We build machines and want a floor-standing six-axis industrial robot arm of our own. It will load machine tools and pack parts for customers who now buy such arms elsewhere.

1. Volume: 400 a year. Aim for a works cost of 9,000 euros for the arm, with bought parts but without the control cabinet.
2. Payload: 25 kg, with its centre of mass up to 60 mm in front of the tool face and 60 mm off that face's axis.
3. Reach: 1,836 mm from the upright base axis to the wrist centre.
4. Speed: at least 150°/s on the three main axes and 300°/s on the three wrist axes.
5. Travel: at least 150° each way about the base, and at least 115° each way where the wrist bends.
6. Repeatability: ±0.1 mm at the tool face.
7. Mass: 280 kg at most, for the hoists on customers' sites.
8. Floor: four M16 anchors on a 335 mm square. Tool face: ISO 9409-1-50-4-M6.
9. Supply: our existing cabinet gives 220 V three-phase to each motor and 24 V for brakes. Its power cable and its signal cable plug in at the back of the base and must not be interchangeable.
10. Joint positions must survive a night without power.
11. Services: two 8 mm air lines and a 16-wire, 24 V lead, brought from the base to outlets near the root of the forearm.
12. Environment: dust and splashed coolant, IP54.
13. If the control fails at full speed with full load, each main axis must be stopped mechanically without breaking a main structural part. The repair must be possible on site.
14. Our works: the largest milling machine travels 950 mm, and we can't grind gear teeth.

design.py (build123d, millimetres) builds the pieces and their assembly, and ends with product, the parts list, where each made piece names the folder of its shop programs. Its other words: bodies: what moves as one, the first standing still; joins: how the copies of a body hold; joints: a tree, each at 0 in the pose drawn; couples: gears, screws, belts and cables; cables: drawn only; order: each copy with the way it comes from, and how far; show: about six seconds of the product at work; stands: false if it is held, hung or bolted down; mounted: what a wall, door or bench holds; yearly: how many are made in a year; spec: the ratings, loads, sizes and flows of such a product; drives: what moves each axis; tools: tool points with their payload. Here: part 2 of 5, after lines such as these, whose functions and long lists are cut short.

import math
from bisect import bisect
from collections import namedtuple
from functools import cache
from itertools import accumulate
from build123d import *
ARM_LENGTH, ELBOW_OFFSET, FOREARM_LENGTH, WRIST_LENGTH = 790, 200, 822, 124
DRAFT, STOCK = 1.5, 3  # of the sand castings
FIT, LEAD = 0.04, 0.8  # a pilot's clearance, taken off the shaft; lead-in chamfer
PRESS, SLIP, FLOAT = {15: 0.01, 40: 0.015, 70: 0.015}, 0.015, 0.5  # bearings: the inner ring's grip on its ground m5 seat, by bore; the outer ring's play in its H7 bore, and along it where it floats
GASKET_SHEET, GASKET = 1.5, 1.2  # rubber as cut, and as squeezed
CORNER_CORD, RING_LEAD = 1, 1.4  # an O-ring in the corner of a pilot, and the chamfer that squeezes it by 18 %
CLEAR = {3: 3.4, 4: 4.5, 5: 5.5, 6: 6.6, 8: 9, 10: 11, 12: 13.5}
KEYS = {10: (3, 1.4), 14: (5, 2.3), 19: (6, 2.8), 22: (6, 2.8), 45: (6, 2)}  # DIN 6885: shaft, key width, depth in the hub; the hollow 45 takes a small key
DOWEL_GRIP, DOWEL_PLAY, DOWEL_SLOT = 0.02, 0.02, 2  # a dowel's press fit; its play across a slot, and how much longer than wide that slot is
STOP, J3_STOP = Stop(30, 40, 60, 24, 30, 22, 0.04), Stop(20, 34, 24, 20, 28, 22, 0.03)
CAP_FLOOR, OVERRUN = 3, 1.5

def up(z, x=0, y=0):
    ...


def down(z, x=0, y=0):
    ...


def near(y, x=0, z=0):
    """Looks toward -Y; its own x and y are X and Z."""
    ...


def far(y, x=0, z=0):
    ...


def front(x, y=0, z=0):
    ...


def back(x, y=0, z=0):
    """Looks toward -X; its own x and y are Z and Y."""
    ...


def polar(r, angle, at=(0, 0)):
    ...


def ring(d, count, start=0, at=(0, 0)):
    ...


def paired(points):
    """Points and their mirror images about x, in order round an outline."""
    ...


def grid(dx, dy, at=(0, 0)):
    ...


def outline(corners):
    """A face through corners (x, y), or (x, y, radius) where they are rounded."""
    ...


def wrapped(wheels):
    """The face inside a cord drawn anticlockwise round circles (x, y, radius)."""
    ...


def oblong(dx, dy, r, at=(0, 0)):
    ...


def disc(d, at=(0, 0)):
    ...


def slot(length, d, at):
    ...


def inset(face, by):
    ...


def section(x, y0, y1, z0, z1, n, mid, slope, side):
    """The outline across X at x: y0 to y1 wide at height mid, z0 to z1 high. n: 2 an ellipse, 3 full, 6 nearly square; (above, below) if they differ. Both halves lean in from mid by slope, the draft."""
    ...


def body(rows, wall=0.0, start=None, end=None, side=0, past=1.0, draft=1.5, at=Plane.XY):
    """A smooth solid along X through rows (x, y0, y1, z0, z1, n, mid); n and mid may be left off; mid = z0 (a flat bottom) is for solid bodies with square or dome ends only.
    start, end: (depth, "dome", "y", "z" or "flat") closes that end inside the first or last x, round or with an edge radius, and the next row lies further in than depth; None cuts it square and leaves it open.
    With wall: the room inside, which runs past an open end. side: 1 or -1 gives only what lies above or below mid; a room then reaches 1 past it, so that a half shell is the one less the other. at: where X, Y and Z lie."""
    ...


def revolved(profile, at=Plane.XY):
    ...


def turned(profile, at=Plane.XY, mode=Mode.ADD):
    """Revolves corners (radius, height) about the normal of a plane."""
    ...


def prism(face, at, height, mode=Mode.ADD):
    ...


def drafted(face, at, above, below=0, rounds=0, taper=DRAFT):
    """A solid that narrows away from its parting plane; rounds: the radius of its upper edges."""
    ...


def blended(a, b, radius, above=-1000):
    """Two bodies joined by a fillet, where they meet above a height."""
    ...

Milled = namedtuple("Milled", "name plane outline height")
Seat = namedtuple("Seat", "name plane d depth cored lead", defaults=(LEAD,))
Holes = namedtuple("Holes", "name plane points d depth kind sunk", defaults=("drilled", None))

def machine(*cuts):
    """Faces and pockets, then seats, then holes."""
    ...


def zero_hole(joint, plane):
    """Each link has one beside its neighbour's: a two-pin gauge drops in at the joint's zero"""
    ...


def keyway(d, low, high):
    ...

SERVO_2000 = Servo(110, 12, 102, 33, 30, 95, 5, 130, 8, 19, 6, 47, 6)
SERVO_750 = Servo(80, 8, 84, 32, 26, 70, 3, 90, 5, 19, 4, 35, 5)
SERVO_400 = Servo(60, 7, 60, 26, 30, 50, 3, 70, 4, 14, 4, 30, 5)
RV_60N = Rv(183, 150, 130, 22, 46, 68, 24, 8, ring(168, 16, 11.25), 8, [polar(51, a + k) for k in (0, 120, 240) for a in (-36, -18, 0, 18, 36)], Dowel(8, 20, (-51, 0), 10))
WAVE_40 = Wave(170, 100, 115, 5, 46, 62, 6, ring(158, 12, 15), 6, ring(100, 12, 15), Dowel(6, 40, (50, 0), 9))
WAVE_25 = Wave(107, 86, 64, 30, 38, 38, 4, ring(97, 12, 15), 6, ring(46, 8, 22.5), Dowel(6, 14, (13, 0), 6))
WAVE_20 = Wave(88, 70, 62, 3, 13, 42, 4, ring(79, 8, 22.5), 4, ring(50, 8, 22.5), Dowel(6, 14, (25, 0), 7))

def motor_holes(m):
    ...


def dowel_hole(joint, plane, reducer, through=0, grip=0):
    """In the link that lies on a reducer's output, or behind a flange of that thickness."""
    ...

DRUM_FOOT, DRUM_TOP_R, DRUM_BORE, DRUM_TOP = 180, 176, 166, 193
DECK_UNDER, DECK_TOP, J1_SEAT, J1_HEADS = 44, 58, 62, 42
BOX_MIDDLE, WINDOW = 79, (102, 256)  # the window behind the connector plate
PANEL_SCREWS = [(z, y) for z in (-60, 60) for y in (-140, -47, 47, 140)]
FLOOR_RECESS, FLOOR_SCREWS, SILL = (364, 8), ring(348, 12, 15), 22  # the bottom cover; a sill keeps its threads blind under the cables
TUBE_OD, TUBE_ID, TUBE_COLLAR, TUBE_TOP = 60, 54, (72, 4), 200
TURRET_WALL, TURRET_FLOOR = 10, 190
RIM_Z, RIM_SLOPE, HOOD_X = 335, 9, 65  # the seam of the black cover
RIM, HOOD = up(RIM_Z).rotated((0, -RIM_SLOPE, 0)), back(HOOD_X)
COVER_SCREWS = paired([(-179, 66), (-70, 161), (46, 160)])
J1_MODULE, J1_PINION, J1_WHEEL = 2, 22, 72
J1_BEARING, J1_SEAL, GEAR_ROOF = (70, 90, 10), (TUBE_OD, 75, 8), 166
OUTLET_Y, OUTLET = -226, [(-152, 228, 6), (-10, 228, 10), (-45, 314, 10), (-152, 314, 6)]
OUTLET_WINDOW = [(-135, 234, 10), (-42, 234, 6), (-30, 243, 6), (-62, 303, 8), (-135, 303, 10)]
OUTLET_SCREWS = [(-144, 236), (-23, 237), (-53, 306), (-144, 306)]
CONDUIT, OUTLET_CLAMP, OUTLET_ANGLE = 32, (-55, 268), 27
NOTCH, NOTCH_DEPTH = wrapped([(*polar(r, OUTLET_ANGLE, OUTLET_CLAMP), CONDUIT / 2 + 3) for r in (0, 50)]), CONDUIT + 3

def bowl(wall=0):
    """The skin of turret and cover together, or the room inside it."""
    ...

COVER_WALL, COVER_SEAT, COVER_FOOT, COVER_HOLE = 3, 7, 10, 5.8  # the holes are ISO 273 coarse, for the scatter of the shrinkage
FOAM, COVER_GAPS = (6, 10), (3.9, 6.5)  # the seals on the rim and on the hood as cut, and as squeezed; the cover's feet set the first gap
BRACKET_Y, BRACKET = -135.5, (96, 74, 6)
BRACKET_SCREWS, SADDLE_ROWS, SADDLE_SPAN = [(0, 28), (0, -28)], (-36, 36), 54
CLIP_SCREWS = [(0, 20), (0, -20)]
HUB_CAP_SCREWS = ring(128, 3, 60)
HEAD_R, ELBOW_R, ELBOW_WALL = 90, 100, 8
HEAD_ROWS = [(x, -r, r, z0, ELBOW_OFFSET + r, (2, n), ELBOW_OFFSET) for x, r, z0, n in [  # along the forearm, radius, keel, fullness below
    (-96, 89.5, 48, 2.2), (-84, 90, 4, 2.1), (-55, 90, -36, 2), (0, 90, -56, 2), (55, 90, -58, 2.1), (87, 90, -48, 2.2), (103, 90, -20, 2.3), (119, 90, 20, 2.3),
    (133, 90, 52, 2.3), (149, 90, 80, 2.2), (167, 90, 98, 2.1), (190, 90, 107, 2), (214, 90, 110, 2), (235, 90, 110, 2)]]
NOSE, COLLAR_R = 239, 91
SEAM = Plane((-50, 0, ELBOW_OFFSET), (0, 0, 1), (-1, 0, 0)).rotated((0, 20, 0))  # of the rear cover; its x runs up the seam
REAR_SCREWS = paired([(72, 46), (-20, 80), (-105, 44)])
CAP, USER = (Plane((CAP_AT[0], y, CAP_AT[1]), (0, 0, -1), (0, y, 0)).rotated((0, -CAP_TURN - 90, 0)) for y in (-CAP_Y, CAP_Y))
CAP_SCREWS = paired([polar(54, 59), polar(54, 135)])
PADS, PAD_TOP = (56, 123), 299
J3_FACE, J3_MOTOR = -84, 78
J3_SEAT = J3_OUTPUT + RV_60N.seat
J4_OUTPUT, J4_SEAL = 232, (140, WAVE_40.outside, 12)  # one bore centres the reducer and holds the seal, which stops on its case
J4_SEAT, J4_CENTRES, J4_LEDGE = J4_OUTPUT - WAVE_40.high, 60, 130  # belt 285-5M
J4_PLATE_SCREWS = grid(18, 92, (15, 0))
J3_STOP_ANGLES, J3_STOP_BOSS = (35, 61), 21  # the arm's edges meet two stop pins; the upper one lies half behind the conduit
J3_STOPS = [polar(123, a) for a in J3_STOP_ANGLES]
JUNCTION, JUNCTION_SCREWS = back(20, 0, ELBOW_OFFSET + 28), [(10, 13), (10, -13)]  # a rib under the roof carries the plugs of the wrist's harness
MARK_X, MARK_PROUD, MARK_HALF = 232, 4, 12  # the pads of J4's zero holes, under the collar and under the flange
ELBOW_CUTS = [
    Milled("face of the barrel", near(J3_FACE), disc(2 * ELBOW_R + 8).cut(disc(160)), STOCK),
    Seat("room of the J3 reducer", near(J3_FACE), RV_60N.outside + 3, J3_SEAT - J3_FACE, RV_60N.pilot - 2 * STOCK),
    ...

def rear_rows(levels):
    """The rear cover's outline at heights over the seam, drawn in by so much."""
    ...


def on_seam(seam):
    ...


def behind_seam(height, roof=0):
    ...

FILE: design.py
@cache
def elbow_blank():
    barrel = revolved([(0, J3_FACE - STOCK), (ELBOW_R - 1.5, J3_FACE - STOCK), (ELBOW_R + 1, 0), (ELBOW_R - 1, J3_MOTOR - 3, 12), (84, J3_MOTOR - 1), (80, J3_MOTOR + STOCK), (0, J3_MOTOR + STOCK)], far(0))
    head = body(HEAD_ROWS, draft=0)
    for face in (CAP, USER):
        head = blended(head, revolved([(0, -60), (76, -60), (69, -12, 20), (63, STOCK), (0, STOCK)], face), 12)
    with BuildPart() as blank:
        add([head, barrel])
        add(behind_seam(2, 4), mode=Mode.SUBTRACT)
        turned([(0, 224), (COLLAR_R - 6, 224), (COLLAR_R, 231), (COLLAR_R, NOSE + 2), (0, NOSE + 10)], front(0, 0, ELBOW_OFFSET))
        for x in PADS:
            add(drafted(oblong(30, 36, 5, (x, PAD_TOP + STOCK - 18)), near(0), 35, 35, 0, 3))
        for p, a in zip(J3_STOPS, J3_STOP_ANGLES):  # a lug on the barrel for each stop pin
            add(drafted(wrapped([(*p, J3_STOP_BOSS), (*polar(ELBOW_R - 10, a), J3_STOP_BOSS)]), near(-30), STOCK - J3_FACE - 30))
        add(drafted(oblong(2 * (NOSE + 2 - MARK_X), 14, 3, (MARK_X, ELBOW_OFFSET - COLLAR_R - MARK_PROUD + 7)), near(0), MARK_HALF, MARK_HALF))
    return blank.part


@cache
def elbow_prints():
    with BuildPart() as prints:
        turned([(0, -J3_FACE - 4), (RV_60N.outside / 2 - 1.5, -J3_FACE - 4), (RV_60N.outside / 2 - 2.5, 115), (0, 115)], near(0))
        turned([(0, J3_MOTOR - 4), (SERVO_2000.pilot / 2 - STOCK, J3_MOTOR - 4), (SERVO_2000.pilot / 2 - STOCK - 1, 105), (0, 105)], far(0))
        turned([(0, NOSE - 4), (WAVE_40.outside / 2 - STOCK, NOSE - 4), (WAVE_40.outside / 2 - STOCK, NOSE + 30), (0, NOSE + 45)], front(0, 0, ELBOW_OFFSET))
        for face in (CAP, USER):
            turned([(0, -45), (45, -45), (43, 25), (0, 25)], face)
        add(body(rear_rows([(-20, 17), (10, 17), (50, 18)]), end=(25, "dome"), draft=0, at=on_seam(SEAM)))
    return prints.part


@cache
def elbow_core():
    with BuildPart() as core:
        add(body(HEAD_ROWS, ELBOW_WALL, draft=0))
        turned([(0, -14), (66, -14), (74, -21), (150, -21), (150, 86), (0, 86)], front(J4_SEAT, 0, ELBOW_OFFSET), Mode.SUBTRACT)  # bulkhead, thicker under the reducer's screws
        add(behind_seam(-14), mode=Mode.SUBTRACT)
        turned([(0, -30), (ELBOW_R - 9, -30), (ELBOW_R - 9, 60, 8), (0, 60)], far(0))
        turned([(0, -100), (ELBOW_R - 2, -100), (ELBOW_R - 2, -17, 4), (84, -14), (80, -6), (57, 4, 6), (57, J3_MOTOR - 22, 4), (78, J3_MOTOR - 20), (ELBOW_R - 2, J3_MOTOR - 14), (ELBOW_R - 2, 100), (0, 100)], far(0), Mode.SUBTRACT)
        for face in (CAP, USER):
            turned([(0, -17), (60, -17), (66, 0), (0, 0)], face, Mode.SUBTRACT)
        for p in J3_STOPS:
            turned([(0, -J3_STOP.socket - 6), (J3_STOP_BOSS - 2, -J3_STOP.socket - 6, 4), (J3_STOP_BOSS + 2, 0), (0, 0)], near(J3_FACE, *p), Mode.SUBTRACT)
        prism(oblong(70, 44, 5, (37, 0)), JUNCTION, -ELBOW_WALL - 1, Mode.SUBTRACT)
        for side in (1, -1):  # ledges of the J4 motor plate
            prism(oblong(50, 60, 8, (12, side * 69)), back(J4_LEDGE + 11, 0, ELBOW_OFFSET - J4_CENTRES), 9.5, Mode.SUBTRACT)
        for p in J4_PLATE_SCREWS:
            prism(disc(13, p), back(J4_LEDGE + 4, 0, ELBOW_OFFSET - J4_CENTRES), 6, Mode.SUBTRACT)
        room, pilot, spigot = RV_60N.outside / 2 - 1.5, RV_60N.pilot / 2 - STOCK, SERVO_2000.pilot / 2 - STOCK
        turned([(0, J3_FACE), (room, J3_FACE), (room, J3_SEAT - STOCK), (pilot, J3_SEAT - STOCK), (pilot, -13), (48, -2, 6), (48, J3_MOTOR - 14), (spigot, J3_MOTOR - 10), (spigot, J3_MOTOR), (0, J3_MOTOR)], far(0))
        pilot, room = WAVE_40.pilot / 2 - STOCK, WAVE_40.outside / 2 - STOCK
        turned([(0, J4_SEAT - 20), (pilot, J4_SEAT - 20), (pilot, J4_SEAT + STOCK), (room, J4_SEAT + STOCK), (room, NOSE), (0, NOSE)], front(0, 0, ELBOW_OFFSET))
        add(elbow_prints())
    return core.part


def make_elbow_housing():
    with BuildPart() as housing:
        add(elbow_blank())
        add(elbow_core(), mode=Mode.SUBTRACT)
        machine(*ELBOW_CUTS)
    return housing.part


def scallop(p, width):
    """The seat of a screw's head, open toward the rim."""
    return wrapped([(*p, width / 2), (*polar(14, math.degrees(math.atan2(p[1], p[0])), p), width / 2)])


# The rear cover and the cable cap lie on z = 0.
REAR_LEVELS = [(-STOCK, 0), (3, 0.6), (9, 2.5), (16, 8), (23, 19), (28, 34), (31, 54), (32.5, 78)]
REAR_ROOM = [(-24, 17), (-STOCK, 16), (4, 16.4), (11, 17.5), (17, 21), (22, 33), (25.5, 55), (27, 78)]
REAR_SEAT = 7
REAR_CUTS = [
    Milled("joint face", down(0), oblong(250, 210, 40, (-13, 0)).cut(oblong(130, 90, 40, (-13, 0))), STOCK),
    *[Milled("scallop", up(REAR_SEAT), scallop(p, 10), 18) for p in REAR_SCREWS],
    Holes("screws", down(0), [(x, -y) for x, y in REAR_SCREWS], CLEAR[5], REAR_SEAT + 1),
]


@cache
def rear_cover_blank():
    return body(rear_rows(REAR_LEVELS), draft=0, at=on_seam(Plane.XY))


@cache
def rear_cover_core():
    return body(rear_rows(REAR_ROOM), draft=0, at=on_seam(Plane.XY))


def make_rear_cover():
    with BuildPart() as cover:
        add(rear_cover_blank())
        add(rear_cover_core(), mode=Mode.SUBTRACT)
        machine(*REAR_CUTS)
    return cover.part


CAP_R, CAP_HEIGHT, CAP_MOUTH, CAP_BORE, CAP_SEAT = 62, 46, (62, 23), 36, 26
CAP_WAY = front(CAP_MOUTH[0], 0, CAP_MOUTH[1]).rotated((0, -10, -24))
CAP_SHOULDER = 20  # how far inside the mouth the conduit's clamp bears
CAP_CUTS = [
    Milled("joint face", down(0), disc(170).cut(disc(60)), STOCK),
    *[Milled("scallop", up(CAP_SEAT), scallop(p, 8.6), 22) for p in CAP_SCREWS],
    Holes("screws", down(0), CAP_SCREWS, CLEAR[4], CAP_SEAT + 1),
    Milled("face of the mouth", front(CAP_MOUTH[0], 0, CAP_MOUTH[1]), oblong(76, 76, 12), 2 * STOCK + 2),
    Seat("conduit's mouth", CAP_WAY.offset(12), CAP_BORE, CAP_SHOULDER + 13, 0, 0),
]


@cache
def cable_cap_blank():
    with BuildPart() as blank:
        turned([(0, -STOCK), (CAP_R, -STOCK), (CAP_R - 3, CAP_HEIGHT - 3, 18), (0, CAP_HEIGHT)])
        add(drafted(outline(paired([(24, 44, 4), (CAP_MOUTH[0] + 4, 25, 3)])), up(-STOCK), CAP_HEIGHT + 1.5, 0, 2.5, 2))
    return blank.part


@cache
def cable_cap_core():
    with BuildPart() as core:
        turned([(0, -24), (46, -24), (47, -STOCK), (45, CAP_HEIGHT - 7, 12), (0, CAP_HEIGHT - 5)])
        add(Solid.extrude(CAP_WAY * oblong(70, 56, 0), CAP_WAY.z_dir * -CAP_SHOULDER).split(up(-STOCK)), mode=Mode.SUBTRACT)
        turned([(0, -CAP_SHOULDER), (20, -CAP_SHOULDER), (20, -55), (0, -55)], CAP_WAY)
    return core.part


def make_cable_cap():
    with BuildPart() as cap:
        add(cable_cap_blank())
        add(cable_cap_core(), mode=Mode.SUBTRACT)
        machine(*CAP_CUTS)
    return cap.part


# ---------------------------------------------------------------- Forearm
FOREARM_ROOT, FOREARM_WALL = 256, 6
NECK_ROWS = [(x, -y, y, -z, z, n, 0) for x, y, z, n in [  # along the axis, half width, half height, fullness
    (259, 85, 85, 2), (266, 78, 78, 2), (276, 71, 71, 2), (290, 65.5, 65.5, 2), (306, 61.5, 61.5, 2), (328, 57.5, 57.5, 2), (362, 55.5, 55.5, 2), (440, 54.5, 54.5, 2),
    (520, 54.5, 54.5, 2), (566, 54.5, 54, 2), (590, 58, 53.5, 2.3), (612, 61, 54.5, 2.7), (634, 62, 58.5, 3), (666, 62, 59, 3), (698, 62, 60, 3)]]
FOREARM_SCREWS, FOREARM_SEAT, FOREARM_PILOT = ring(152, 8), 264, 80
FOREARM_LAND = (85, FOREARM_SEAT + 1.5)  # the flange is cast full out to this corner, so that each root screw's washer lies wholly on its milled seat
CHEEK_Y, FORK_Y = 68, 51
CHEEK_R, CHEEK_TAIL = 65, (582, 49, 24)
CHEEK = [(CHEEK_TAIL[0] + CHEEK_TAIL[2] + 4, CHEEK_TAIL[2] - CHEEK_TAIL[1], CHEEK_TAIL[2]), (FOREARM_LENGTH, 0, CHEEK_R), (CHEEK_TAIL[0] + CHEEK_TAIL[2] + 4, CHEEK_TAIL[1] - CHEEK_TAIL[2], CHEEK_TAIL[2])]
CHEEK_SCREWS = paired([(616, 41), (732, 51.5), polar(59.5, 66, (FOREARM_LENGTH, 0)), (FOREARM_LENGTH + 59.5, 0)])
CROTCH = [(FOREARM_LENGTH - 67, 0, 30), (FOREARM_LENGTH - 138, 85), (FOREARM_LENGTH + 90, 85)]  # clears the wrist at 130 degrees
CROTCH_BLEND = 14  # into the cheeks
J5_CENTRES, J6_CENTRES = 132.5, 195  # belts 375-5M and 500-5M
J5_OUTPUT, J5_SEAT, MOTOR_LEDGE = 30, 60, 52
J5_MOTOR_X, J6_MOTOR_X = FOREARM_LENGTH - J5_CENTRES, FOREARM_LENGTH - J6_CENTRES
WRIST_PLATE_SCREWS = grid(14, 72, (17, 0))
MOTOR_BAY = paired([(594, 33, 5), (626, 33, 5), (626, 42, 3.5), (724, 42, 5)])
WEB_X, WEB, WEB_HOLE = 540, 6, (22, 36, 8)  # a web across the neck holds the wrist's leads

FOREARM_SEATS = [Milled("seats of the root screws", front(FOREARM_SEAT), disc(56, (95.5, 0)).rotate(Axis.Z, 360 * k / len(FOREARM_SCREWS)), 20) for k in range(len(FOREARM_SCREWS))]  # wide scallops
FOREARM_JIG = [zero_hole("J5", down(-CHEEK_R - 0.5, FOREARM_LENGTH, -J5_SEAT))]
FOREARM_CUTS = [
    Milled("root face", back(FOREARM_ROOT), disc(200).cut(disc(50)), 2 * STOCK + 1),
    Seat("pilot bore", back(FOREARM_ROOT), FOREARM_PILOT, 6, FOREARM_PILOT - 2 * STOCK, RING_LEAD),
    Holes("root screws", back(FOREARM_ROOT), FOREARM_SCREWS, CLEAR[8], FOREARM_SEAT - FOREARM_ROOT + 1),
    *FOREARM_SEATS,
    dowel_hole("J4", back(FOREARM_ROOT), WAVE_40, FOREARM_ROOT - J4_OUTPUT),
    *FOREARM_JIG,
    *[cut for side, motor in ((near, J6_MOTOR_X), (far, J5_MOTOR_X)) for y in [-1 if side is near else 1] for cut in (
        Milled("cheek", side(y * CHEEK_Y), inset(wrapped(CHEEK), -14), STOCK),
        Milled("motor bay", side(y * MOTOR_LEDGE), outline(MOTOR_BAY), CHEEK_Y - MOTOR_LEDGE),
        Holes("motor plate screws", side(y * MOTOR_LEDGE, motor), WRIST_PLATE_SCREWS, 4, 11, "tapped"),
        Seat("room of the J5 flange", side(y * CHEEK_Y, FOREARM_LENGTH), WAVE_25.outside + 1, CHEEK_Y - J5_SEAT, WAVE_25.pilot - 2 * STOCK, 0.4),
        Seat("J5 seat", side(y * J5_SEAT, FOREARM_LENGTH), WAVE_25.pilot, J5_SEAT - FORK_Y + 1, WAVE_25.pilot - 2 * STOCK, RING_LEAD),
        Holes("J5 flange screws", side(y * J5_SEAT, FOREARM_LENGTH), WAVE_25.case_holes[::(2 if side is near else 1)], 4, 11, "tapped"),
        Holes("cover screws", side(y * CHEEK_Y), CHEEK_SCREWS, 4, 10, "tapped"))],
]


@cache
def forearm_blank():
    with BuildPart() as blank:
        add(body(NECK_ROWS, draft=0))
        turned([(0, FOREARM_ROOT - 9), (88, FOREARM_ROOT - 2), (88, FOREARM_ROOT + 4.5), FOREARM_LAND, (70, FOREARM_ROOT + 12), (0, FOREARM_ROOT + 12)], front(0))
        add(drafted(inset(wrapped(CHEEK), -1.8), near(0), CHEEK_Y + STOCK, CHEEK_Y + STOCK))
    return blank.part


@cache
def forearm_prints():
    with BuildPart() as prints:
        turned([(0, FOREARM_ROOT - 50), (FOREARM_PILOT / 2 - STOCK, FOREARM_ROOT - 40), (FOREARM_PILOT / 2 - STOCK, FOREARM_ROOT + 20), (0, FOREARM_ROOT + 20)], front(0))
        half = drafted(outline(paired(CROTCH)), near(0), FORK_Y, 0, CROTCH_BLEND, 1.1)
        add([half, half.mirror(Plane.XZ)])
        add(drafted(oblong(129, 64, 4, (659, 0)), near(0), 95, 95, taper=1.1).cut(Solid.make_box(200, 80, 100, Plane((560, -40, -50)))))
        for side in (near, far):
            turned([(0, 0), (WAVE_25.pilot / 2 - STOCK + 1, 0), (WAVE_25.pilot / 2 - STOCK - 1, 95), (0, 95)], side(0, FOREARM_LENGTH))
    return prints.part


@cache
def forearm_core():
    with BuildPart() as core:
        add(body([(FOREARM_ROOT + 14, -53, 53, -53, 53, 2, 0), (320, -54, 54, -54, 54, 2, 0), *NECK_ROWS[7:10], (600, -51, 51, -53, 53, 2.3, 0)], FOREARM_WALL, draft=0))
        prism(disc(120).cut(oblong(*WEB_HOLE)), front(WEB_X), WEB, Mode.SUBTRACT)
        prism(outline(paired([(591.5, 42.5, 18), (704, 48, 8), (722.5, 31, 4)])), near(MOTOR_LEDGE - 9), 2 * (MOTOR_LEDGE - 9))
        prism(oblong(128, 64, 4, (658.5, 0)), near(CHEEK_Y), 2 * CHEEK_Y)
        add(forearm_prints())
    return core.part


def make_forearm():
    with BuildPart() as forearm:
        add(forearm_blank())
        add(forearm_core(), mode=Mode.SUBTRACT)
        machine(*FOREARM_CUTS)
    return forearm.part


# The side covers lie on z = 0, with x = 0 on the J5 axis.
SIDE_HEIGHT, SIDE_ROOM, SIDE_EDGE, SIDE_SEAT = 19, 16, 6, 11
SIDE_SCREWS = [(x - FOREARM_LENGTH, z) for x, z in CHEEK_SCREWS]
SIDE_BAY = [(-214, -22, 12), (0, 0, 53), (-214, 22, 12)]


def side_outline():
    return wrapped([(x - FOREARM_LENGTH, z, r) for x, z, r in CHEEK])


SIDE_CUTS = [
    Milled("belt bay", down(SIDE_ROOM), wrapped(SIDE_BAY), SIDE_ROOM),
    Holes("screws", up(SIDE_SEAT), SIDE_SCREWS, CLEAR[4], SIDE_SEAT + 1, sunk=(8, SIDE_HEIGHT - SIDE_SEAT)),
]


def make_side_cover():
    with BuildPart() as cover:
        prism(side_outline(), Plane.XY, SIDE_HEIGHT)
        fillet(cover.faces().sort_by(Axis.Z)[-1].edges(), SIDE_EDGE)
        machine(*SIDE_CUTS)
    return cover.part


# ---------------------------------------------------------------- Wrist
WRIST_R, WRIST_HALF, WRIST_NOSE_R = 54, 49, 49.5
J6_OUTPUT, CARRIER_SEAT, CARRIER_BORE = 110, -40, 60
J6_SEAT = J6_OUTPUT - WAVE_20.high
CARRIER_SCREWS = ring(70, 6, 30)
WRIST_PORTS = [up(WRIST_R - 0.5, 0, -5), down(0.5 - WRIST_R, 0, -5)]  # grease for the mitre gears goes in at the one and out at the other
NOSE_SCALLOPS = ring(96, 8)

WRIST_JIG = [*(Holes("grease port", at, [(0, 0)], 10, 13, "tapped") for at in WRIST_PORTS), zero_hole("J5", down(0.5 - WRIST_R, 0, -36)), zero_hole("J6", down(-WRIST_NOSE_R, 78))]
WRIST_CUTS = [
    Milled("far side", far(WRIST_HALF - 1), disc(2 * WRIST_R + 4), STOCK),
    Seat("room of the J5 reducer", far(WRIST_HALF - 1), WAVE_25.pilot + 4, WRIST_HALF - J5_OUTPUT - 5, 0, 0),
    Seat("J5 output seat", far(J5_OUTPUT + 4), WAVE_25.output, 4, 0, 0.5),
    Milled("near side", near(1 - WRIST_HALF), disc(2 * WRIST_R + 4).cut(disc(40)), STOCK),
    Seat("room of the carrier's flange", near(1 - WRIST_HALF), 82, WRIST_HALF - 1 + CARRIER_SEAT, CARRIER_BORE - 2 * STOCK, 0),
    Seat("carrier seat", near(CARRIER_SEAT), CARRIER_BORE, 12, CARRIER_BORE - 2 * STOCK, RING_LEAD),
    Holes("carrier screws", near(CARRIER_SEAT), CARRIER_SCREWS, 4, 12, "tapped"),
    Holes("J5 output screws", near(J5_OUTPUT - 6), WAVE_25.out_holes, CLEAR[6], 7, sunk=(13, 8)),
    dowel_hole("J5", far(J5_OUTPUT), WAVE_25, grip=DOWEL_GRIP),
    Milled("face of the nose", front(J6_SEAT), disc(120).cut(disc(44)), 2 * STOCK),
    Seat("J6 reducer seat", front(J6_SEAT), WAVE_20.pilot, WAVE_20.length - WAVE_20.high + 2, WAVE_20.pilot - 2 * STOCK, RING_LEAD),
    Holes("J6 case screws", front(J6_SEAT), WAVE_20.case_holes, 4, 12, "tapped"),
    *[Milled("scallop in the rim", front(J6_SEAT - 5), disc(10, p), 5) for p in NOSE_SCALLOPS],
    *WRIST_JIG,
]


@cache
def wrist_blank():
    half = WRIST_HALF - 1 + STOCK
    with BuildPart() as blank:
        turned([(0, -half), (WRIST_R - 1.5, -half), (WRIST_R, 0), (WRIST_R - 1.5, half), (0, half)], far(0))
        turned([(0, 10), (42, 10), (45, 50, 40), (WRIST_NOSE_R, 68, 20), (WRIST_NOSE_R, 84, 6), (45, J6_SEAT + 2), (0, J6_SEAT + 7)], front(0))
    return blank.part


@cache
def wrist_prints():
    with BuildPart() as prints:
        turned([(0, 25), (CARRIER_BORE / 2 - STOCK + 0.5, 25), (CARRIER_BORE / 2 - STOCK - 0.7, 75), (0, 75)], near(0))
        turned([(0, J6_SEAT - 30), (WAVE_20.pilot / 2 - STOCK, J6_SEAT - 30), (WAVE_20.pilot / 2 - STOCK, J6_SEAT + 25), (0, J6_SEAT + 32)], front(0))
    return prints.part


@cache
def wrist_core():
    with BuildPart() as core:
        turned([(0, -28), (31, -28), (44, -24, 5), (44, J5_OUTPUT - 12.5, 6), (0, J5_OUTPUT - 12.5)], far(0))
        turned([(0, 20), (17.3, 20), (17.3, 31), (21, 36), (24, 48), (31, 60), (31, J6_SEAT - 20), (0, J6_SEAT - 20)], front(0))
        add(wrist_prints())
    return core.part


def make_wrist_body():
    with BuildPart() as wrist:
        add(wrist_blank())
        add(wrist_core(), mode=Mode.SUBTRACT)
        machine(*WRIST_CUTS)
    return wrist.part


# ---------------------------------------------------------------- Turned pieces: corners (radius, height), axis along Z
def lathe_part(profile, *cuts):
    with BuildPart() as part:
        turned(profile)
        machine(*cuts)
    return part.part


GEAR_BACKLASH = 0.025  # off each gear of the J1 pair: together 0.035 mm at the full reach


def gear_gaps(module, teeth):
    """A disc less an involute gear of 20 degrees, with a tooth on +X."""
    pitch, angle = module * teeth / 2, math.radians(20)
    base, root, tip = pitch * math.cos(angle), pitch - 1.25 * module, pitch + module + 0.2

    def half(r):
        a = math.acos(min(base / r, 1))
        return math.degrees((math.pi * module / 2 - GEAR_BACKLASH) / (2 * pitch) + math.tan(angle) - angle - math.tan(a) + a)

    start, edges = max(base, root), []
    radii = [start + (tip - start) * (k / 5) ** 1.5 for k in range(6)]
    for a in (360 * k / teeth for k in range(teeth)):
        for side in (-1, 1):
            edges.append(Edge.make_spline([Vector(polar(r, a + side * half(r))) for r in radii]))
            if start > root:
                edges.append(Edge.make_line(polar(root, a + side * half(start)), polar(start, a + side * half(start))))
        edges.append(Edge.make_three_point_arc(*(polar(tip, a + side * half(tip)) for side in (-1, 0, 1))))
        edges.append(Edge.make_three_point_arc(polar(root, a + half(start)), polar(root, a + 180 / teeth), polar(root, a + 360 / teeth - half(start))))
    return Face(Wire.make_circle(tip + 2), [Wire(edges)])


WHEEL_Z, WHEEL_WIDTH, WHEEL_WEB, WHEEL_SCREWS, WHEEL_BORE = 143, 18, 10, ring(88, 6), 72  # its bore passes over the bearing's seat
WHEEL_TIP, PINION_TIP = (J1_MODULE * (teeth + 2) / 2 for teeth in (J1_WHEEL, J1_PINION))
WHEEL = [(WHEEL_BORE / 2, LEAD), (WHEEL_BORE / 2 + LEAD, 0), (WHEEL_TIP - 1, 0), (WHEEL_TIP, 1), (WHEEL_TIP, WHEEL_WIDTH - 1), (WHEEL_TIP - 1, WHEEL_WIDTH), (38, WHEEL_WIDTH, 0.5), (38, GEAR_ROOF - WHEEL_Z), (WHEEL_BORE / 2, GEAR_ROOF - WHEEL_Z)]
WHEEL_CUTS = [Holes("screws", up(WHEEL_WEB), WHEEL_SCREWS, CLEAR[6], WHEEL_WEB + 1, sunk=(10.5, WHEEL_WIDTH - WHEEL_WEB))]
PINION_LENGTH, PINION_TEETH = SERVO_2000.end - SERVO_2000.shoulder + 0.5, 21
PINION = [(9.5, 0.5), (10, 0), (15.5, 0), (16, 0.5), (16, PINION_LENGTH - PINION_TEETH, 1), (PINION_TIP - 1, PINION_LENGTH - PINION_TEETH), (PINION_TIP, PINION_LENGTH - PINION_TEETH + 1),
          (PINION_TIP, PINION_LENGTH - 1), (PINION_TIP - 1, PINION_LENGTH), (9.5, PINION_LENGTH)]


def make_j1_wheel():
    with BuildPart() as wheel:
        turned(WHEEL)
        prism(gear_gaps(J1_MODULE, J1_WHEEL), up(0), WHEEL_WIDTH, Mode.SUBTRACT)
        machine(*WHEEL_CUTS)
    return wheel.part


def make_j1_pinion():
    with BuildPart() as pinion:
        turned(PINION)
        prism(gear_gaps(J1_MODULE, J1_PINION), up(PINION_LENGTH - PINION_TEETH), PINION_TEETH, Mode.SUBTRACT)
        keyway(SERVO_2000.shaft, 0, PINION_LENGTH)
    return pinion.part


TUBE_LENGTH = TUBE_TOP - J1_SEAT + TUBE_COLLAR[1]
J1_TUBE = [(TUBE_ID / 2, 1), (TUBE_ID / 2 + 1, 0), ((TUBE_COLLAR[0] - FIT) / 2 - 0.5, 0), ((TUBE_COLLAR[0] - FIT) / 2, 0.5), ((TUBE_COLLAR[0] - FIT) / 2, TUBE_COLLAR[1]), (TUBE_OD / 2, TUBE_COLLAR[1]),
           (TUBE_OD / 2, TUBE_LENGTH - 3), (TUBE_OD / 2 - 1, TUBE_LENGTH), (TUBE_ID / 2 + 1, TUBE_LENGTH), (TUBE_ID / 2, TUBE_LENGTH - 1)]


def make_j1_guard_tube():
    return lathe_part(J1_TUBE)


def stop_profile(stop):
    """From the socket's floor to the tip under the cap; z = 0 is the socket's mouth."""
    r, tip, step, end = (stop.d + stop.grip) / 2, stop.tip / 2, stop.height - stop.cap_length, stop.height - CAP_FLOOR
    neck = [(r, step), (tip, step, 0.5), (tip, end - 1)] if stop.tip < stop.d else [(r, end - 1)]
    return [(0, -stop.socket), (r - 0.8, -stop.socket), (r, 2 - stop.socket), *neck, (neck[-1][0] - 1, end), (0, end)]


def puller_thread(stop):
    return Holes("thread for a puller", up(stop.height - CAP_FLOOR), [(0, 0)], 6, 9, "tapped")


def make_stop_pin():
    return lathe_part(stop_profile(STOP), puller_thread(STOP))


def make_j3_stop_pin():
    return lathe_part(stop_profile(J3_STOP), puller_thread(J3_STOP))


HUB_CAP_SEAT = 10
HUB_CAP = [(0, 10), (58.5, 10), (58.5, 0), (69, 0), (69.5, 0.5), (69.5, 14, 2), (38, 16, 3), (33, 23, 4), (0, 23)]
HUB_CAP_CUTS = [Holes("screws", up(HUB_CAP_SEAT), HUB_CAP_SCREWS, CLEAR[4], HUB_CAP_SEAT + 1, sunk=(7.5, 6))]


def make_hub_cap():
    return lathe_part(HUB_CAP, *HUB_CAP_CUTS)


# The J4 flange stands on the reducer's output face
J4_FACE, J4_SCREW_SEAT, J4_BORE, J4_TUBE_SCREWS = FOREARM_ROOT - J4_OUTPUT, 16, 34, ring(50, 3)
J4_SKIRT = 7.5  # the seal's land begins 2 from its end, 3.3 behind the lip
J4_RIM = (9.5, 21.5)  # turned over size between these heights, and milled round the pad
J4_FLANGE = [(J4_BORE / 2 + 0.1, 0), (WAVE_40.output / 2, 0), (WAVE_40.output / 2, LEAD - J4_SKIRT), (WAVE_40.output / 2 + LEAD, -J4_SKIRT), (J4_SEAL[0] / 2 - 1, -J4_SKIRT), (J4_SEAL[0] / 2, 2 - J4_SKIRT), (J4_SEAL[0] / 2, 8.5),
             (COLLAR_R - 2, 8.5), (COLLAR_R - 1, J4_RIM[0]), (COLLAR_R + MARK_PROUD + 1, J4_RIM[0]), (COLLAR_R + MARK_PROUD + 1, J4_RIM[1]), (COLLAR_R - 0.5, J4_RIM[1]), (COLLAR_R - 3, J4_FACE),
             ((FOREARM_PILOT - FIT) / 2, J4_FACE), ((FOREARM_PILOT - FIT) / 2, J4_FACE + 5 - LEAD),
             (FOREARM_PILOT / 2 - LEAD, J4_FACE + 5), (J4_BORE / 2 + 0.6, J4_FACE + 5), (J4_BORE / 2 + 0.1, J4_FACE + 4.5)]
J4_FLANGE_JIG = [zero_hole("J4", back(-COLLAR_R - MARK_PROUD, 0, sum(J4_RIM) / 2))]
J4_FLANGE_CUTS = [
    Holes("output screws", up(J4_SCREW_SEAT), WAVE_40.out_holes, CLEAR[WAVE_40.out_screw], J4_SCREW_SEAT + 1, sunk=(13, J4_FACE - J4_SCREW_SEAT)),
    Holes("forearm screws", up(J4_FACE), FOREARM_SCREWS, 8, J4_FACE - 5, "tapped"),
    Holes("guard tube screws", up(J4_FACE + 5), J4_TUBE_SCREWS, 4, 11, "tapped"),
    Holes("dowel hole", up(J4_FACE), [WAVE_40.dowel.at], WAVE_40.dowel.d - DOWEL_GRIP, J4_FACE + 1, "reamed"),
    *J4_FLANGE_JIG,
]
J4_TUBE = [(14.5, -126), (15.5, -127), (J4_BORE / 2 - 0.5, -127), (J4_BORE / 2, -126), (J4_BORE / 2, 0), (30, 0), (30, 3), (16.5, 3), (14.5, 1)]
J4_TUBE_CUTS = [Holes("screws", up(3), J4_TUBE_SCREWS, CLEAR[4], 4)]

def j4_rim():
    """The flange's outline: a circle, blended into the pad of the zero hole."""
    with BuildSketch() as rim:
        Circle(COLLAR_R)
        with Locations((-COLLAR_R - MARK_PROUD, 0)):
            Trapezoid(2 * MARK_HALF + 28, 14, 45, rotation=90, align=(Align.CENTER, Align.MAX))
        fillet(rim.vertices().filter_by(lambda v: -COLLAR_R < v.X < 0), 9)
    return rim.face()


def make_j4_flange():
    with BuildPart() as flange:
        turned(J4_FLANGE)
        prism(j4_rim(), up(-J4_SKIRT), 50, Mode.INTERSECT)
        machine(*J4_FLANGE_CUTS)
    return flange.part


def make_j4_guard_tube():
    return lathe_part(J4_TUBE, *J4_TUBE_CUTS)


# Pulleys for HTD 5M belts, all keyed: bore, hub, teeth, where the teeth begin and end, and the set screws that hold them along the shaft (thread, height, angles)
Pulley = namedtuple("Pulley", "bore hub teeth low high screws", defaults=((0, 0, ()),))
WRIST_PULLEY, WRIST_MOTOR_PULLEY = Pulley(14, 22, 22, 3.5, 13.5), Pulley(14, 27, 22, 13.5, 24.5, (4, 7, (120, 240)))
J4_PULLEY, J4_MOTOR_PULLEY = Pulley(45, 56, 40, 8.5, 23, (5, 4.5, (120, 240))), Pulley(19, 32, 25, 17, 31.5, (4, 10, (120, 240)))
GROOVE, GROOVE_DEPTH, GROOVE_FLARE, GROOVE_ROOT, GROOVE_TIP = 3, 2.16, 6, 1.6, 0.5  # the width at the floor's corners before they are rounded, and the radii
BELT_BACK, FLANGE_DISC = 1.7, 1.5


def pulley_radius(p):
    return round(p.teeth * 5 / math.pi / 2 - 0.57, 2)


def pulley_profile(p):
    r, bore, hub = pulley_radius(p), p.bore / 2, p.hub / 2
    flange = [(hub, p.low)] if p is J4_PULLEY else [(hub, p.low - 1.2), (r + 3, p.low - 1.2), (r + 3, p.low - 0.3), (r + 2, p.low)]
    return [(bore, 0.4), (bore + 0.4, 0), (hub, 0), *flange, (r, p.low), (r, p.high), (bore, p.high)]


def pulley_groove(p):
    """The gap on +X: a round floor, flared flanks and rounded tips."""
    r, mouth = pulley_radius(p), GROOVE / 2 + GROOVE_DEPTH * math.tan(math.radians(GROOVE_FLARE))
    tip = math.sqrt(r**2 - mouth**2)
    return outline(paired([(r - GROOVE_DEPTH, GROOVE / 2, GROOVE_ROOT), (tip, mouth, GROOVE_TIP), (tip, mouth + 0.6), (r + 2, mouth + 0.6)]))


def pulley_screws(p):
    thread, height, angles = p.screws
    return [Holes("set screw", Plane((*polar(p.hub / 2, a), height), (0, 0, 1), (*polar(1, a), 0)), [(0, 0)], thread, (p.hub - p.bore) / 2 + 1.5, "tapped") for a in angles]


def pulley(p):
    with BuildPart() as wheel:
        turned(pulley_profile(p))
        with BuildSketch(up(p.low)):
            with PolarLocations(0, p.teeth):
                add(pulley_groove(p))
        extrude(amount=p.high - p.low, mode=Mode.SUBTRACT)
        keyway(p.bore, 0, p.high)
        machine(*pulley_screws(p))
    return wheel.part


def make_wrist_motor_pulley():
    return pulley(WRIST_MOTOR_PULLEY)


def make_wrist_pulley():
    return pulley(WRIST_PULLEY)


def make_j4_motor_pulley():
    return pulley(J4_MOTOR_PULLEY)


def make_j4_pulley():
    return pulley(J4_PULLEY)


# The J6 cross shaft and what carries it, with heights from the robot's middle plane toward the near side
SHAFT_BEARING, SUPPORT_BEARING = (15, 28, 7), (40, 52, 7)
MITRE_BACK, SHAFT_BEARINGS, SUPPORT_AT = 30, (32, 59), 54
SHAFT_SEAL = (20, 26, 4)  # runs on the spacer, and keeps the gears' grease from the outer bearing and the belt
# The inner bearing's outer ring lies on its shoulder, and places the mitre gear. The outer one floats on a wave washer, which takes up the stack's scatter and preloads both with about 80 N.
WAVE_WASHER, WAVE_FREE, WAVE_GAP = (24, 27.6, 0.5), 2.25, 1.5
WASHER_SEAT = SHAFT_BEARINGS[1] - WAVE_GAP
PULLEY_AT = MOTOR_LEDGE + SERVO_400.shoulder + WRIST_MOTOR_PULLEY.low - WRIST_PULLEY.low
SEAL_AT = SHAFT_BEARINGS[0] + SHAFT_BEARING[2] + 1
SHAFT_SEAT, SUPPORT_SEAT = ((bearing[1] + SLIP) / 2 for bearing in (SHAFT_BEARING, SUPPORT_BEARING))
SHAFT_JOURNAL, SUPPORT_JOURNAL = ((bearing[0] + PRESS[bearing[0]]) / 2 for bearing in (SHAFT_BEARING, SUPPORT_BEARING))
CARRIER_FACE, V_RING, RETAINER_FACE = 45, 50, 52  # the V-ring stands on the one, and its lip runs on the other
CARRIER = [(SHAFT_SEAT, 32.4), (14.4, 32), (CARRIER_BORE / 2 - 0.5, 32), ((CARRIER_BORE - FIT) / 2, 32.5), ((CARRIER_BORE - FIT) / 2, -CARRIER_SEAT), (40, -CARRIER_SEAT), (40, CARRIER_FACE),
           (V_RING / 2, CARRIER_FACE), (V_RING / 2, 51), (V_RING / 2 - 0.5, 51.5), (22, 51.5), (22, SUPPORT_AT), (SUPPORT_JOURNAL, SUPPORT_AT), (SUPPORT_JOURNAL, PULLEY_AT - 0.5), (19.5, PULLEY_AT),
           (14.4, PULLEY_AT), (SHAFT_SEAT, PULLEY_AT - 0.4), (SHAFT_SEAT, WASHER_SEAT), (WAVE_WASHER[0] / 2, WASHER_SEAT), (WAVE_WASHER[0] / 2, SEAL_AT + SHAFT_SEAL[2]),
           (SHAFT_SEAL[1] / 2, SEAL_AT + SHAFT_SEAL[2]), (SHAFT_SEAL[1] / 2, SEAL_AT - 1), (SHAFT_SEAT, SEAL_AT - 1)]
CARRIER_CUTS = [Holes("screws", up(CARRIER_FACE), CARRIER_SCREWS, CLEAR[4], 6)]
RETAINER_PILOT = WAVE_25.pilot - 0.1  # loose, so that the bearing centres it before it is screwed tight
RETAINER = [(SUPPORT_SEAT, 52.5), (26.5, RETAINER_FACE), (RETAINER_PILOT / 2 - 0.5, RETAINER_FACE), (RETAINER_PILOT / 2, 52.5), (RETAINER_PILOT / 2, J5_SEAT), (WAVE_25.outside / 2, J5_SEAT), (WAVE_25.outside / 2, CHEEK_Y - 0.5),
            (WAVE_25.outside / 2 - 0.5, CHEEK_Y), (24, CHEEK_Y), (24, SUPPORT_AT + SUPPORT_BEARING[2] + FLOAT), (SUPPORT_SEAT, SUPPORT_AT + SUPPORT_BEARING[2] + FLOAT)]
RETAINER_CUTS = [Holes("screws", up(J5_SEAT + 4), WAVE_25.case_holes[::2], CLEAR[4], 5, sunk=(7.5, 4))]
SHAFT_END = PULLEY_AT + WRIST_PULLEY.high - 0.5
CROSS_SHAFT = [(0, 11), (4.5, 11), (5 - FIT / 4, 11.5), (5 - FIT / 4, MITRE_BACK), (9, MITRE_BACK), (9, 32), (SHAFT_JOURNAL, 32), (SHAFT_JOURNAL, PULLEY_AT - 1),
               (7 - FIT / 4, PULLEY_AT - 0.5), (7 - FIT / 4, SHAFT_END - 0.5), (6.5, SHAFT_END), (0, SHAFT_END)]
SHAFT_KEYS = [(10, 18.5, 12, 1.8), (14, 72.5, 10, 3)]  # shaft, middle, length, depth
CROSS_SHAFT_CUTS = [Milled("keyway", front(d / 2 - depth, 0, z), Face(SlotOverall(length, KEYS[d][0]).wire()), depth + 0.5) for d, z, length, depth in SHAFT_KEYS] + [Holes("end screw", up(SHAFT_END), [(0, 0)], 5, 10, "tapped")]
SPACER = [(7.55, SEAL_AT - 1), (9.5, SEAL_AT - 1), (SHAFT_SEAL[0] / 2, SEAL_AT), (SHAFT_SEAL[0] / 2, SHAFT_BEARINGS[1] - 1), (9.5, SHAFT_BEARINGS[1]), (7.55, SHAFT_BEARINGS[1])]


def make_bearing_carrier():
    return lathe_part(CARRIER, *CARRIER_CUTS)


def make_bearing_retainer():
    return lathe_part(RETAINER, *RETAINER_CUTS)


def make_cross_shaft():
    return lathe_part(CROSS_SHAFT, *CROSS_SHAFT_CUTS)


def make_spacer():
    return lathe_part(SPACER)


# Tool flange on the J6 reducer's output face, to ISO 9409-1-50-4-M6. The pin hole goes through: its lower half is reamed closer
TOOL_FACE, TOOL_SPIGOT, TOOL_SCREW_SEAT = WRIST_LENGTH - J6_OUTPUT, 6, 7
TOOL_FLANGE = [(0, 0), (WAVE_20.output / 2, 0), (WAVE_20.output / 2, -1.6), (WAVE_20.output / 2 + 0.4, -2), (43.5, -2), (44, -1.5), (44, TOOL_FACE - TOOL_SPIGOT - 1), (43, TOOL_FACE - TOOL_SPIGOT),
               (31.49, TOOL_FACE - TOOL_SPIGOT), (31.49, TOOL_FACE - 0.4), (31.1, TOOL_FACE), (16.25, TOOL_FACE), (15.75, TOOL_FACE - 0.5), (15.75, TOOL_FACE - 6), (0, TOOL_FACE - 6)]
TOOL_FLANGE_JIG = [zero_hole("J6", back(-44, 0, 3))]
TOOL_FLANGE_CUTS = [
    Holes("output screws", up(TOOL_SCREW_SEAT), WAVE_20.out_holes, CLEAR[4], TOOL_SCREW_SEAT + 1, sunk=(7.5, TOOL_FACE - TOOL_SCREW_SEAT)),
    Holes("tool screws", up(TOOL_FACE), ring(50, 4, 45), 6, TOOL_FACE + 2, "tapped"),
    Holes("dowel hole", up(TOOL_FACE), [WAVE_20.dowel.at], WAVE_20.dowel.d - DOWEL_GRIP, TOOL_FACE + 1, "reamed"),
    Holes("tool pin", up(TOOL_FACE), [WAVE_20.dowel.at], WAVE_20.dowel.d, TOOL_FACE - WAVE_20.dowel.length + WAVE_20.dowel.depth, "reamed"),
    *TOOL_FLANGE_JIG,
]


def make_tool_flange():
    return lathe_part(TOOL_FLANGE, *TOOL_FLANGE_CUTS)


# ---------------------------------------------------------------- Pieces cut from sheet, lying on z = 0
# A blank: thickness, outline, cut-outs, and the holes that are drilled and tapped afterwards as (thread, points).
Blank = namedtuple("Blank", "thickness outline cutouts tapped", defaults=((),))


def flat_part(blank):
    with BuildPart() as part:
        prism(blank.outline - blank.cutouts, Plane.XY, blank.thickness)
        machine(*[Holes("threads", up(blank.thickness), points, d, blank.thickness + 2, "tapped") for d, points in blank.tapped])
    return part.part


def holes_for(screw, points):
    return [disc(CLEAR[screw], p) for p in points]


PANEL_SIZE = (136, 304)
Inlet = namedtuple("Inlet", "at screws cutout")
POWER_INLET, SIGNAL_INLET = Inlet((0, 100), (103, 32), (86, 36)), Inlet((0, 44), (83, 32), (66, 36))  # housings of size 16B and 10B: neither plug fits the other
BASE_AIR, BASE_SOCKET, BASE_GREASE = [(22, -4), (-22, -4)], (0, -30), (-36, -33)
BOARD, BOARD_AT, BOARD_HOLES, BOARD_PLUG, STANDOFF = (80, 60, 1.6), (0, -92), grid(72, 52), (18, -18), 10
BOARD_CELL, CELL_PEGS = (-26, 12), [(2.75, 6), (49.23, -6)]  # holder Keystone 2460 for one AA cell
HATCH, HATCH_SIZE, HATCH_SCREWS = oblong(86, 66, 4), (108, 84), grid(97, 56)  # the battery board comes out on a cover of its own, away from the power inlet
INLET_SCREWS = [p for inlet in (POWER_INLET, SIGNAL_INLET) for p in grid(*inlet.screws, inlet.at)]
PANEL = Blank(5, oblong(*PANEL_SIZE, 5), [*holes_for(5, PANEL_SCREWS), *[oblong(*inlet.cutout, 3, inlet.at) for inlet in (POWER_INLET, SIGNAL_INLET)], Pos(BOARD_AT) * HATCH],
              [(4, INLET_SCREWS + [(x + BOARD_AT[0], y + BOARD_AT[1]) for x, y in HATCH_SCREWS]), (16, [*BASE_AIR, BASE_GREASE]), (20, [BASE_SOCKET])])
BATTERY_COVER = Blank(5, oblong(*HATCH_SIZE, 5), holes_for(4, HATCH_SCREWS), [(3, BOARD_HOLES)])
BATTERY_GASKET = Blank(GASKET_SHEET, BATTERY_COVER.outline, [*BATTERY_COVER.cutouts, HATCH])
PANEL_GASKET = Blank(GASKET_SHEET, oblong(*PANEL_SIZE, 5), [*holes_for(5, PANEL_SCREWS), oblong(*WINDOW, 12)])
USER_GLAND, USER_AIR, USER_SOCKET = (20, 0), [(-8, 26), (-8, -26)], (-22, 0)  # on the elbow's far side
USER_PLATE = Blank(5, disc(2 * CAP_R), holes_for(4, CAP_SCREWS), [(16, USER_AIR), (20, [USER_SOCKET]), (25, [USER_GLAND])])
JUNCTIONS = [(0, -38), (0, 38)]  # for power and for signals
JUNCTION_PLATE = Blank(5, oblong(32, 106, 8, (2, 0)), holes_for(5, JUNCTION_SCREWS), [(20, JUNCTIONS)])
CAP_GASKET = Blank(GASKET_SHEET, disc(2 * CAP_R), [*holes_for(4, CAP_SCREWS), disc(92)])
SIDE_GASKET = Blank(GASKET_SHEET, side_outline(), [*holes_for(4, SIDE_SCREWS), wrapped(SIDE_BAY)])
WAIST = (18, 5, 8)  # notches between the saddles and the plate's own screws: place, half width, depth
CLAMP_SIDE = [(WAIST[0] + WAIST[1] + 3, BRACKET[1] / 2, 4), (WAIST[0], BRACKET[1] / 2 - WAIST[2] - 3, 4), (WAIST[0] - WAIST[1] - 3, BRACKET[1] / 2, 4)]
CLAMP_OUTLINE = outline(paired([(BRACKET[0] / 2, BRACKET[1] / 2, 10), *CLAMP_SIDE, *((-x, y, r) for x, y, r in reversed(CLAMP_SIDE)), (-BRACKET[0] / 2, BRACKET[1] / 2, 10)]))
CLAMP_PLATE = Blank(BRACKET[2], CLAMP_OUTLINE, holes_for(6, BRACKET_SCREWS), [(6, grid(SADDLE_ROWS[1] - SADDLE_ROWS[0], SADDLE_SPAN))])
# Motor plates, flanges of the pulleys and the washer of the pinion
J4_PLATE = Blank(6, outline(paired([(40, 40, 4), (29, 54, 4), (-29, 54, 4), (-40, 40, 4)])), [disc(SERVO_750.pilot + 0.2), *[slot(4, CLEAR[5], p) for p in J4_PLATE_SCREWS]], [(5, motor_holes(SERVO_750))])
WRIST_PLATE = Blank(5, outline(paired([(31, 41.5, 2), (3, 41.5, 2), (3, 30, 2), (-30, 30, 3)])), [disc(SERVO_400.pilot + 0.2), *[slot(2, CLEAR[4], p) for p in WRIST_PLATE_SCREWS]], [(4, motor_holes(SERVO_400))])
WRIST_DISC, J4_DISC = (Blank(FLANGE_DISC, disc(round(2 * pulley_radius(p) + 6)), holes_for(5, [(0, 0)])) for p in (WRIST_PULLEY, J4_MOTOR_PULLEY))
PINION_WASHER = Blank(3, disc(30), holes_for(6, [(0, 0)]))

OUTLET_SADDLE = [polar(side * SADDLE_SPAN / 2, OUTLET_ANGLE + 90, OUTLET_CLAMP) for side in (1, -1)]
OUTLET_PLATE = Blank(6, outline(OUTLET), holes_for(5, OUTLET_SCREWS), [(6, OUTLET_SADDLE)])
OUTLET_GASKET = Blank(GASKET_SHEET, outline(OUTLET).cut(outline(OUTLET_WINDOW), NOTCH).face(), OUTLET_PLATE.cutouts)
FLOOR_PLATE = Blank(3, disc(FLOOR_RECESS[0] - 2), holes_for(5, FLOOR_SCREWS))
FLOOR_GASKET = Blank(GASKET_SHEET, FLOOR_PLATE.outline, [*FLOOR_PLATE.cutouts, disc(2 * DRUM_BORE + 2)])


def rear_outline(by):
    return Face(on_seam(Plane.XY) * section(*rear_rows([(0, by)])[0], 0, 0))


REAR_GASKET = Blank(GASKET_SHEET, rear_outline(0.3), [*holes_for(5, REAR_SCREWS), rear_outline(16.5)])


def turret_wall(plane):
    """The outside and the inside of the turret's wall, where a plane cuts it."""
    return [plane.to_local_coords((bowl(wall) & plane * oblong(900, 900, 0)).face()) for wall in (0, TURRET_WALL)]


@cache
def rim_seal():
    """Under the turret's cover, up to the hood, with a hole round each foot."""
    outside, inside = turret_wall(RIM)
    along = 1 / math.cos(math.radians(RIM_SLOPE))
    feet = [(x * along, y) for x, y in COVER_SCREWS]
    lobes = [wrapped([(*p, COVER_FOOT + 2), (1.15 * p[0], 1.15 * p[1], 3 * COVER_FOOT)]) for p in feet]
    band = outside - (inside - lobes) - oblong(400, 500, 0, (HOOD_X * along + 201, 0))
    return Blank(FOAM[0], band.face(), [disc(COVER_FOOT + 0.4, p) for p in feet])


@cache
def hood_seal():
    outside, inside = turret_wall(HOOD)
    rim = RIM_Z + COVER_GAPS[0] + HOOD_X * math.tan(math.radians(RIM_SLOPE))
    return Blank(FOAM[1], (outside - inside - oblong(400, 500, 0, (rim - 200, 0))).face(), [])


def make_rim_seal():
    return flat_part(rim_seal())


def make_hood_seal():
    return flat_part(hood_seal())


def make_rear_gasket():
    return flat_part(REAR_GASKET)


def make_outlet_gasket():
    return flat_part(OUTLET_GASKET)


def make_connector_plate():
    return flat_part(PANEL)


def make_connector_gasket():
    return flat_part(PANEL_GASKET)


def make_battery_cover():
    return flat_part(BATTERY_COVER)


def make_battery_gasket():
    return flat_part(BATTERY_GASKET)


def make_junction_plate():
    return flat_part(JUNCTION_PLATE)


def make_bottom_cover():
    return flat_part(FLOOR_PLATE)


def make_bottom_gasket():
    return flat_part(FLOOR_GASKET)


def make_outlet_plate():
    return flat_part(OUTLET_PLATE)


def make_user_plate():
    return flat_part(USER_PLATE)


def make_cap_gasket():
    return flat_part(CAP_GASKET)


def make_side_gasket():
    return flat_part(SIDE_GASKET)


def make_clamp_plate():
    return flat_part(CLAMP_PLATE)


def make_j4_motor_plate():
    return flat_part(J4_PLATE)


def make_wrist_motor_plate():
    return flat_part(WRIST_PLATE)


def make_wrist_pulley_flange():
    return flat_part(WRIST_DISC)


def make_j4_pulley_flange():
    return flat_part(J4_DISC)


def make_pinion_washer():
    return flat_part(PINION_WASHER)


def make_battery_board():
    return flat_part(Blank(BOARD[2], oblong(*BOARD[:2], 2), [*(disc(3.2, p) for p in BOARD_HOLES), *(disc(2.64, (BOARD_CELL[0] + x, BOARD_CELL[1] + y)) for x, y in CELL_PEGS)]))


# Bent strips along X, on two feet: straights, and bends as (angle, inner radius).
Strip = namedtuple("Strip", "thickness width steps span screw")
SLEEVE, SQUEEZE = 2.5, 0.5  # the wall of the rubber round a conduit, and how much of it a saddle or a bore takes away
SADDLE_R = CONDUIT / 2 + SLEEVE - SQUEEZE
SADDLE = Strip(2, 14, [12, (90, 1.5), SADDLE_R - 3.5, (-180, SADDLE_R), SADDLE_R - 3.5, (90, 1.5), 12], SADDLE_SPAN, 6)
CLIP = Strip(1.5, 14, [14, (60, 1.5), 5, (-60, 1.5), 12, (-60, 1.5), 5, (60, 1.5), 14], 2 * CLIP_SCREWS[0][1], 5)


def strip_edges(strip):
    """Underside and top of the strip, seen from the side, from its first foot's end."""
    at, heading, sides = (0, 0), 0, ([], [])
    for step in strip.steps:
        if isinstance(step, tuple):
            angle, way = step[0], math.copysign(90, step[0])
            r = step[1] + strip.thickness * (angle > 0)
            centre = polar(r, heading + way, at)
            for side, radius in zip(sides, (r, r - math.copysign(strip.thickness, angle))):
                side.append(Edge.make_three_point_arc(*(polar(radius, heading - way + angle * t, centre) for t in (0, 0.5, 1))))
            at, heading = polar(r, heading - way + angle, centre), heading + angle
        else:
            for side, lift in zip(sides, (0, strip.thickness)):
                side.append(Edge.make_line(polar(lift, heading + 90, at), polar(lift, heading + 90, polar(step, heading, at))))
            at = polar(step, heading, at)
    return [*sides[0], *sides[1], *(Edge.make_line((x, 0), (x, strip.thickness)) for x in (0, at[0]))], at[0]


def bent_strip(strip):
    edges, length = strip_edges(strip)
    with BuildPart() as part:
        prism(Face(Wire(edges)), near(strip.width / 2, -length / 2), strip.width)
        prism(oblong(length, strip.width, 6), Plane.XY, 50, Mode.INTERSECT)
        machine(Holes("screws", up(strip.thickness), [(strip.span / 2, 0), (-strip.span / 2, 0)], CLEAR[strip.screw], 3))
    return part.part


def make_conduit_saddle():
    return bent_strip(SADDLE)


def make_tie_clip():
    return bent_strip(CLIP)


# ---------------------------------------------------------------- Bought parts
HEADS = {"ISO4762": {3: (5.5, 3, 2.5), 4: (7, 4, 3), 5: (8.5, 5, 4), 6: (10, 6, 5), 8: (13, 8, 6), 10: (16, 10, 8), 12: (18, 12, 10)}, "ISO7380": {5: (9.5, 2.75, 3)}, "ISO4026": {4: (4, 0, 2), 5: (5, 0, 2.5), 10: (10, 0, 5)}}

# Hardened washers that are captive on their screws: conical ones on the RV outputs, wide ones on aluminium and on the motor plates' slots
WASHERS = {"SEMS M10x40": (16, 1.5), "SEMS M8x30": (13, 1.2), "SEMS M8x25": (15, 1.6), "SEMS M6x30": (12, 1.6), "SEMS M6x20": (12, 1.6), "SEMS M6x12": (12, 1.6),
           "SEMS M5x16": (10, 1), "SEMS M4x12": (9, 0.8)}
HEADS["SEMS"] = HEADS["ISO4762"]


def screw_size(name):
    standard, size = name.split(" M")
    return standard, *map(int, size.split("x"))


@cache
def make_screw(name):
    standard, d, length = screw_size(name)
    head, height, key = HEADS[standard][d]
    washer, lift = WASHERS.get(name, (0, 0))
    shank = [(0, lift - length), (d / 2 - 0.4, lift - length), (d / 2, lift + 0.4 - length), (d / 2, 0), *([(washer / 2, 0), (washer / 2, lift)] if washer else [])]
    cap = [*([(head / 2, lift)] if washer != head else []), (head / 2, lift + 0.9 * height), (0.45 * head, lift + height)]
    top = {"ISO7380": [(head / 2, 0), (head / 2, 0.4), (0.4 * head, 0.65 * height), (0.22 * head, height)], "ISO4026": []}.get(standard, cap)
    with BuildPart() as screw:
        turned([*shank, *top, (0, lift + height)])
        prism(outline(ring(key / math.cos(math.pi / 6), 6)), down(lift + height), 0.55 * height or 0.4 * d, Mode.SUBTRACT)
    return screw.part


def make_dowel(pin):
    r, lead = pin.d / 2, pin.d / 10
    return lathe_part([(0, 0), (r - lead, 0), (r, lead), (r, pin.length - lead), (r - lead, pin.length), (0, pin.length)])


def make_stop_buffer(stop):
    """A polyurethane cap, stretched over the tip of its pin."""
    r, bore, low, floor = stop.cap / 2, stop.tip / 2 - 0.2, stop.height - stop.cap_length, stop.height - CAP_FLOOR
    return lathe_part([(bore + 0.8, low), (r, low), (r, stop.height, 2), (0, stop.height), (0, floor), (bore, floor), (bore, low + 0.8)])


def bores(at, points, d, depth):
    add([Solid.make_cylinder(d / 2, depth, Plane(at.from_local_coords(p), at.x_dir, -at.z_dir)) for p in points], mode=Mode.SUBTRACT)


def servo_section(m):
    """The frame with its corners cut back for the screws."""
    half, corner = m.frame / 2, (m.pcd - HEADS["ISO4762"][m.screw][0] - 2) / math.sqrt(2) - m.frame / 2
    return outline(paired([(half, corner, 3), (corner, half, 3), (-corner, half, 3), (-half, corner, 3)]))


def servo_plugs(m):
    """Middle, radius and half length of the power plug and of the encoder plug; frame 60 has them above and below its encoder, within its square and 24 mm or more from the belts."""
    r = m.frame * 0.075
    if m.frame == 60:
        return [((side * (m.frame * 0.33 + 0.9 * r), 0, -m.stator - m.brake - r - 1), r, 1.6 * r) for side in (1, -1)]
    return [((m.frame * 0.5 + 0.8 * r, 0, -m.stator - m.brake / 2), r, 2.4 * r), ((m.frame * 0.33 + 0.8 * r, 0, -m.stator - m.brake - r - 1), 0.9 * r, 2.2 * r)]


def plug_on(middle, r, half):
    turned([(0, -half), (0.8 * r, -half), (r, -0.7 * half), (r, 0.7 * half), (0.8 * r, half), (0, half)], far(0, middle[0], middle[2]))
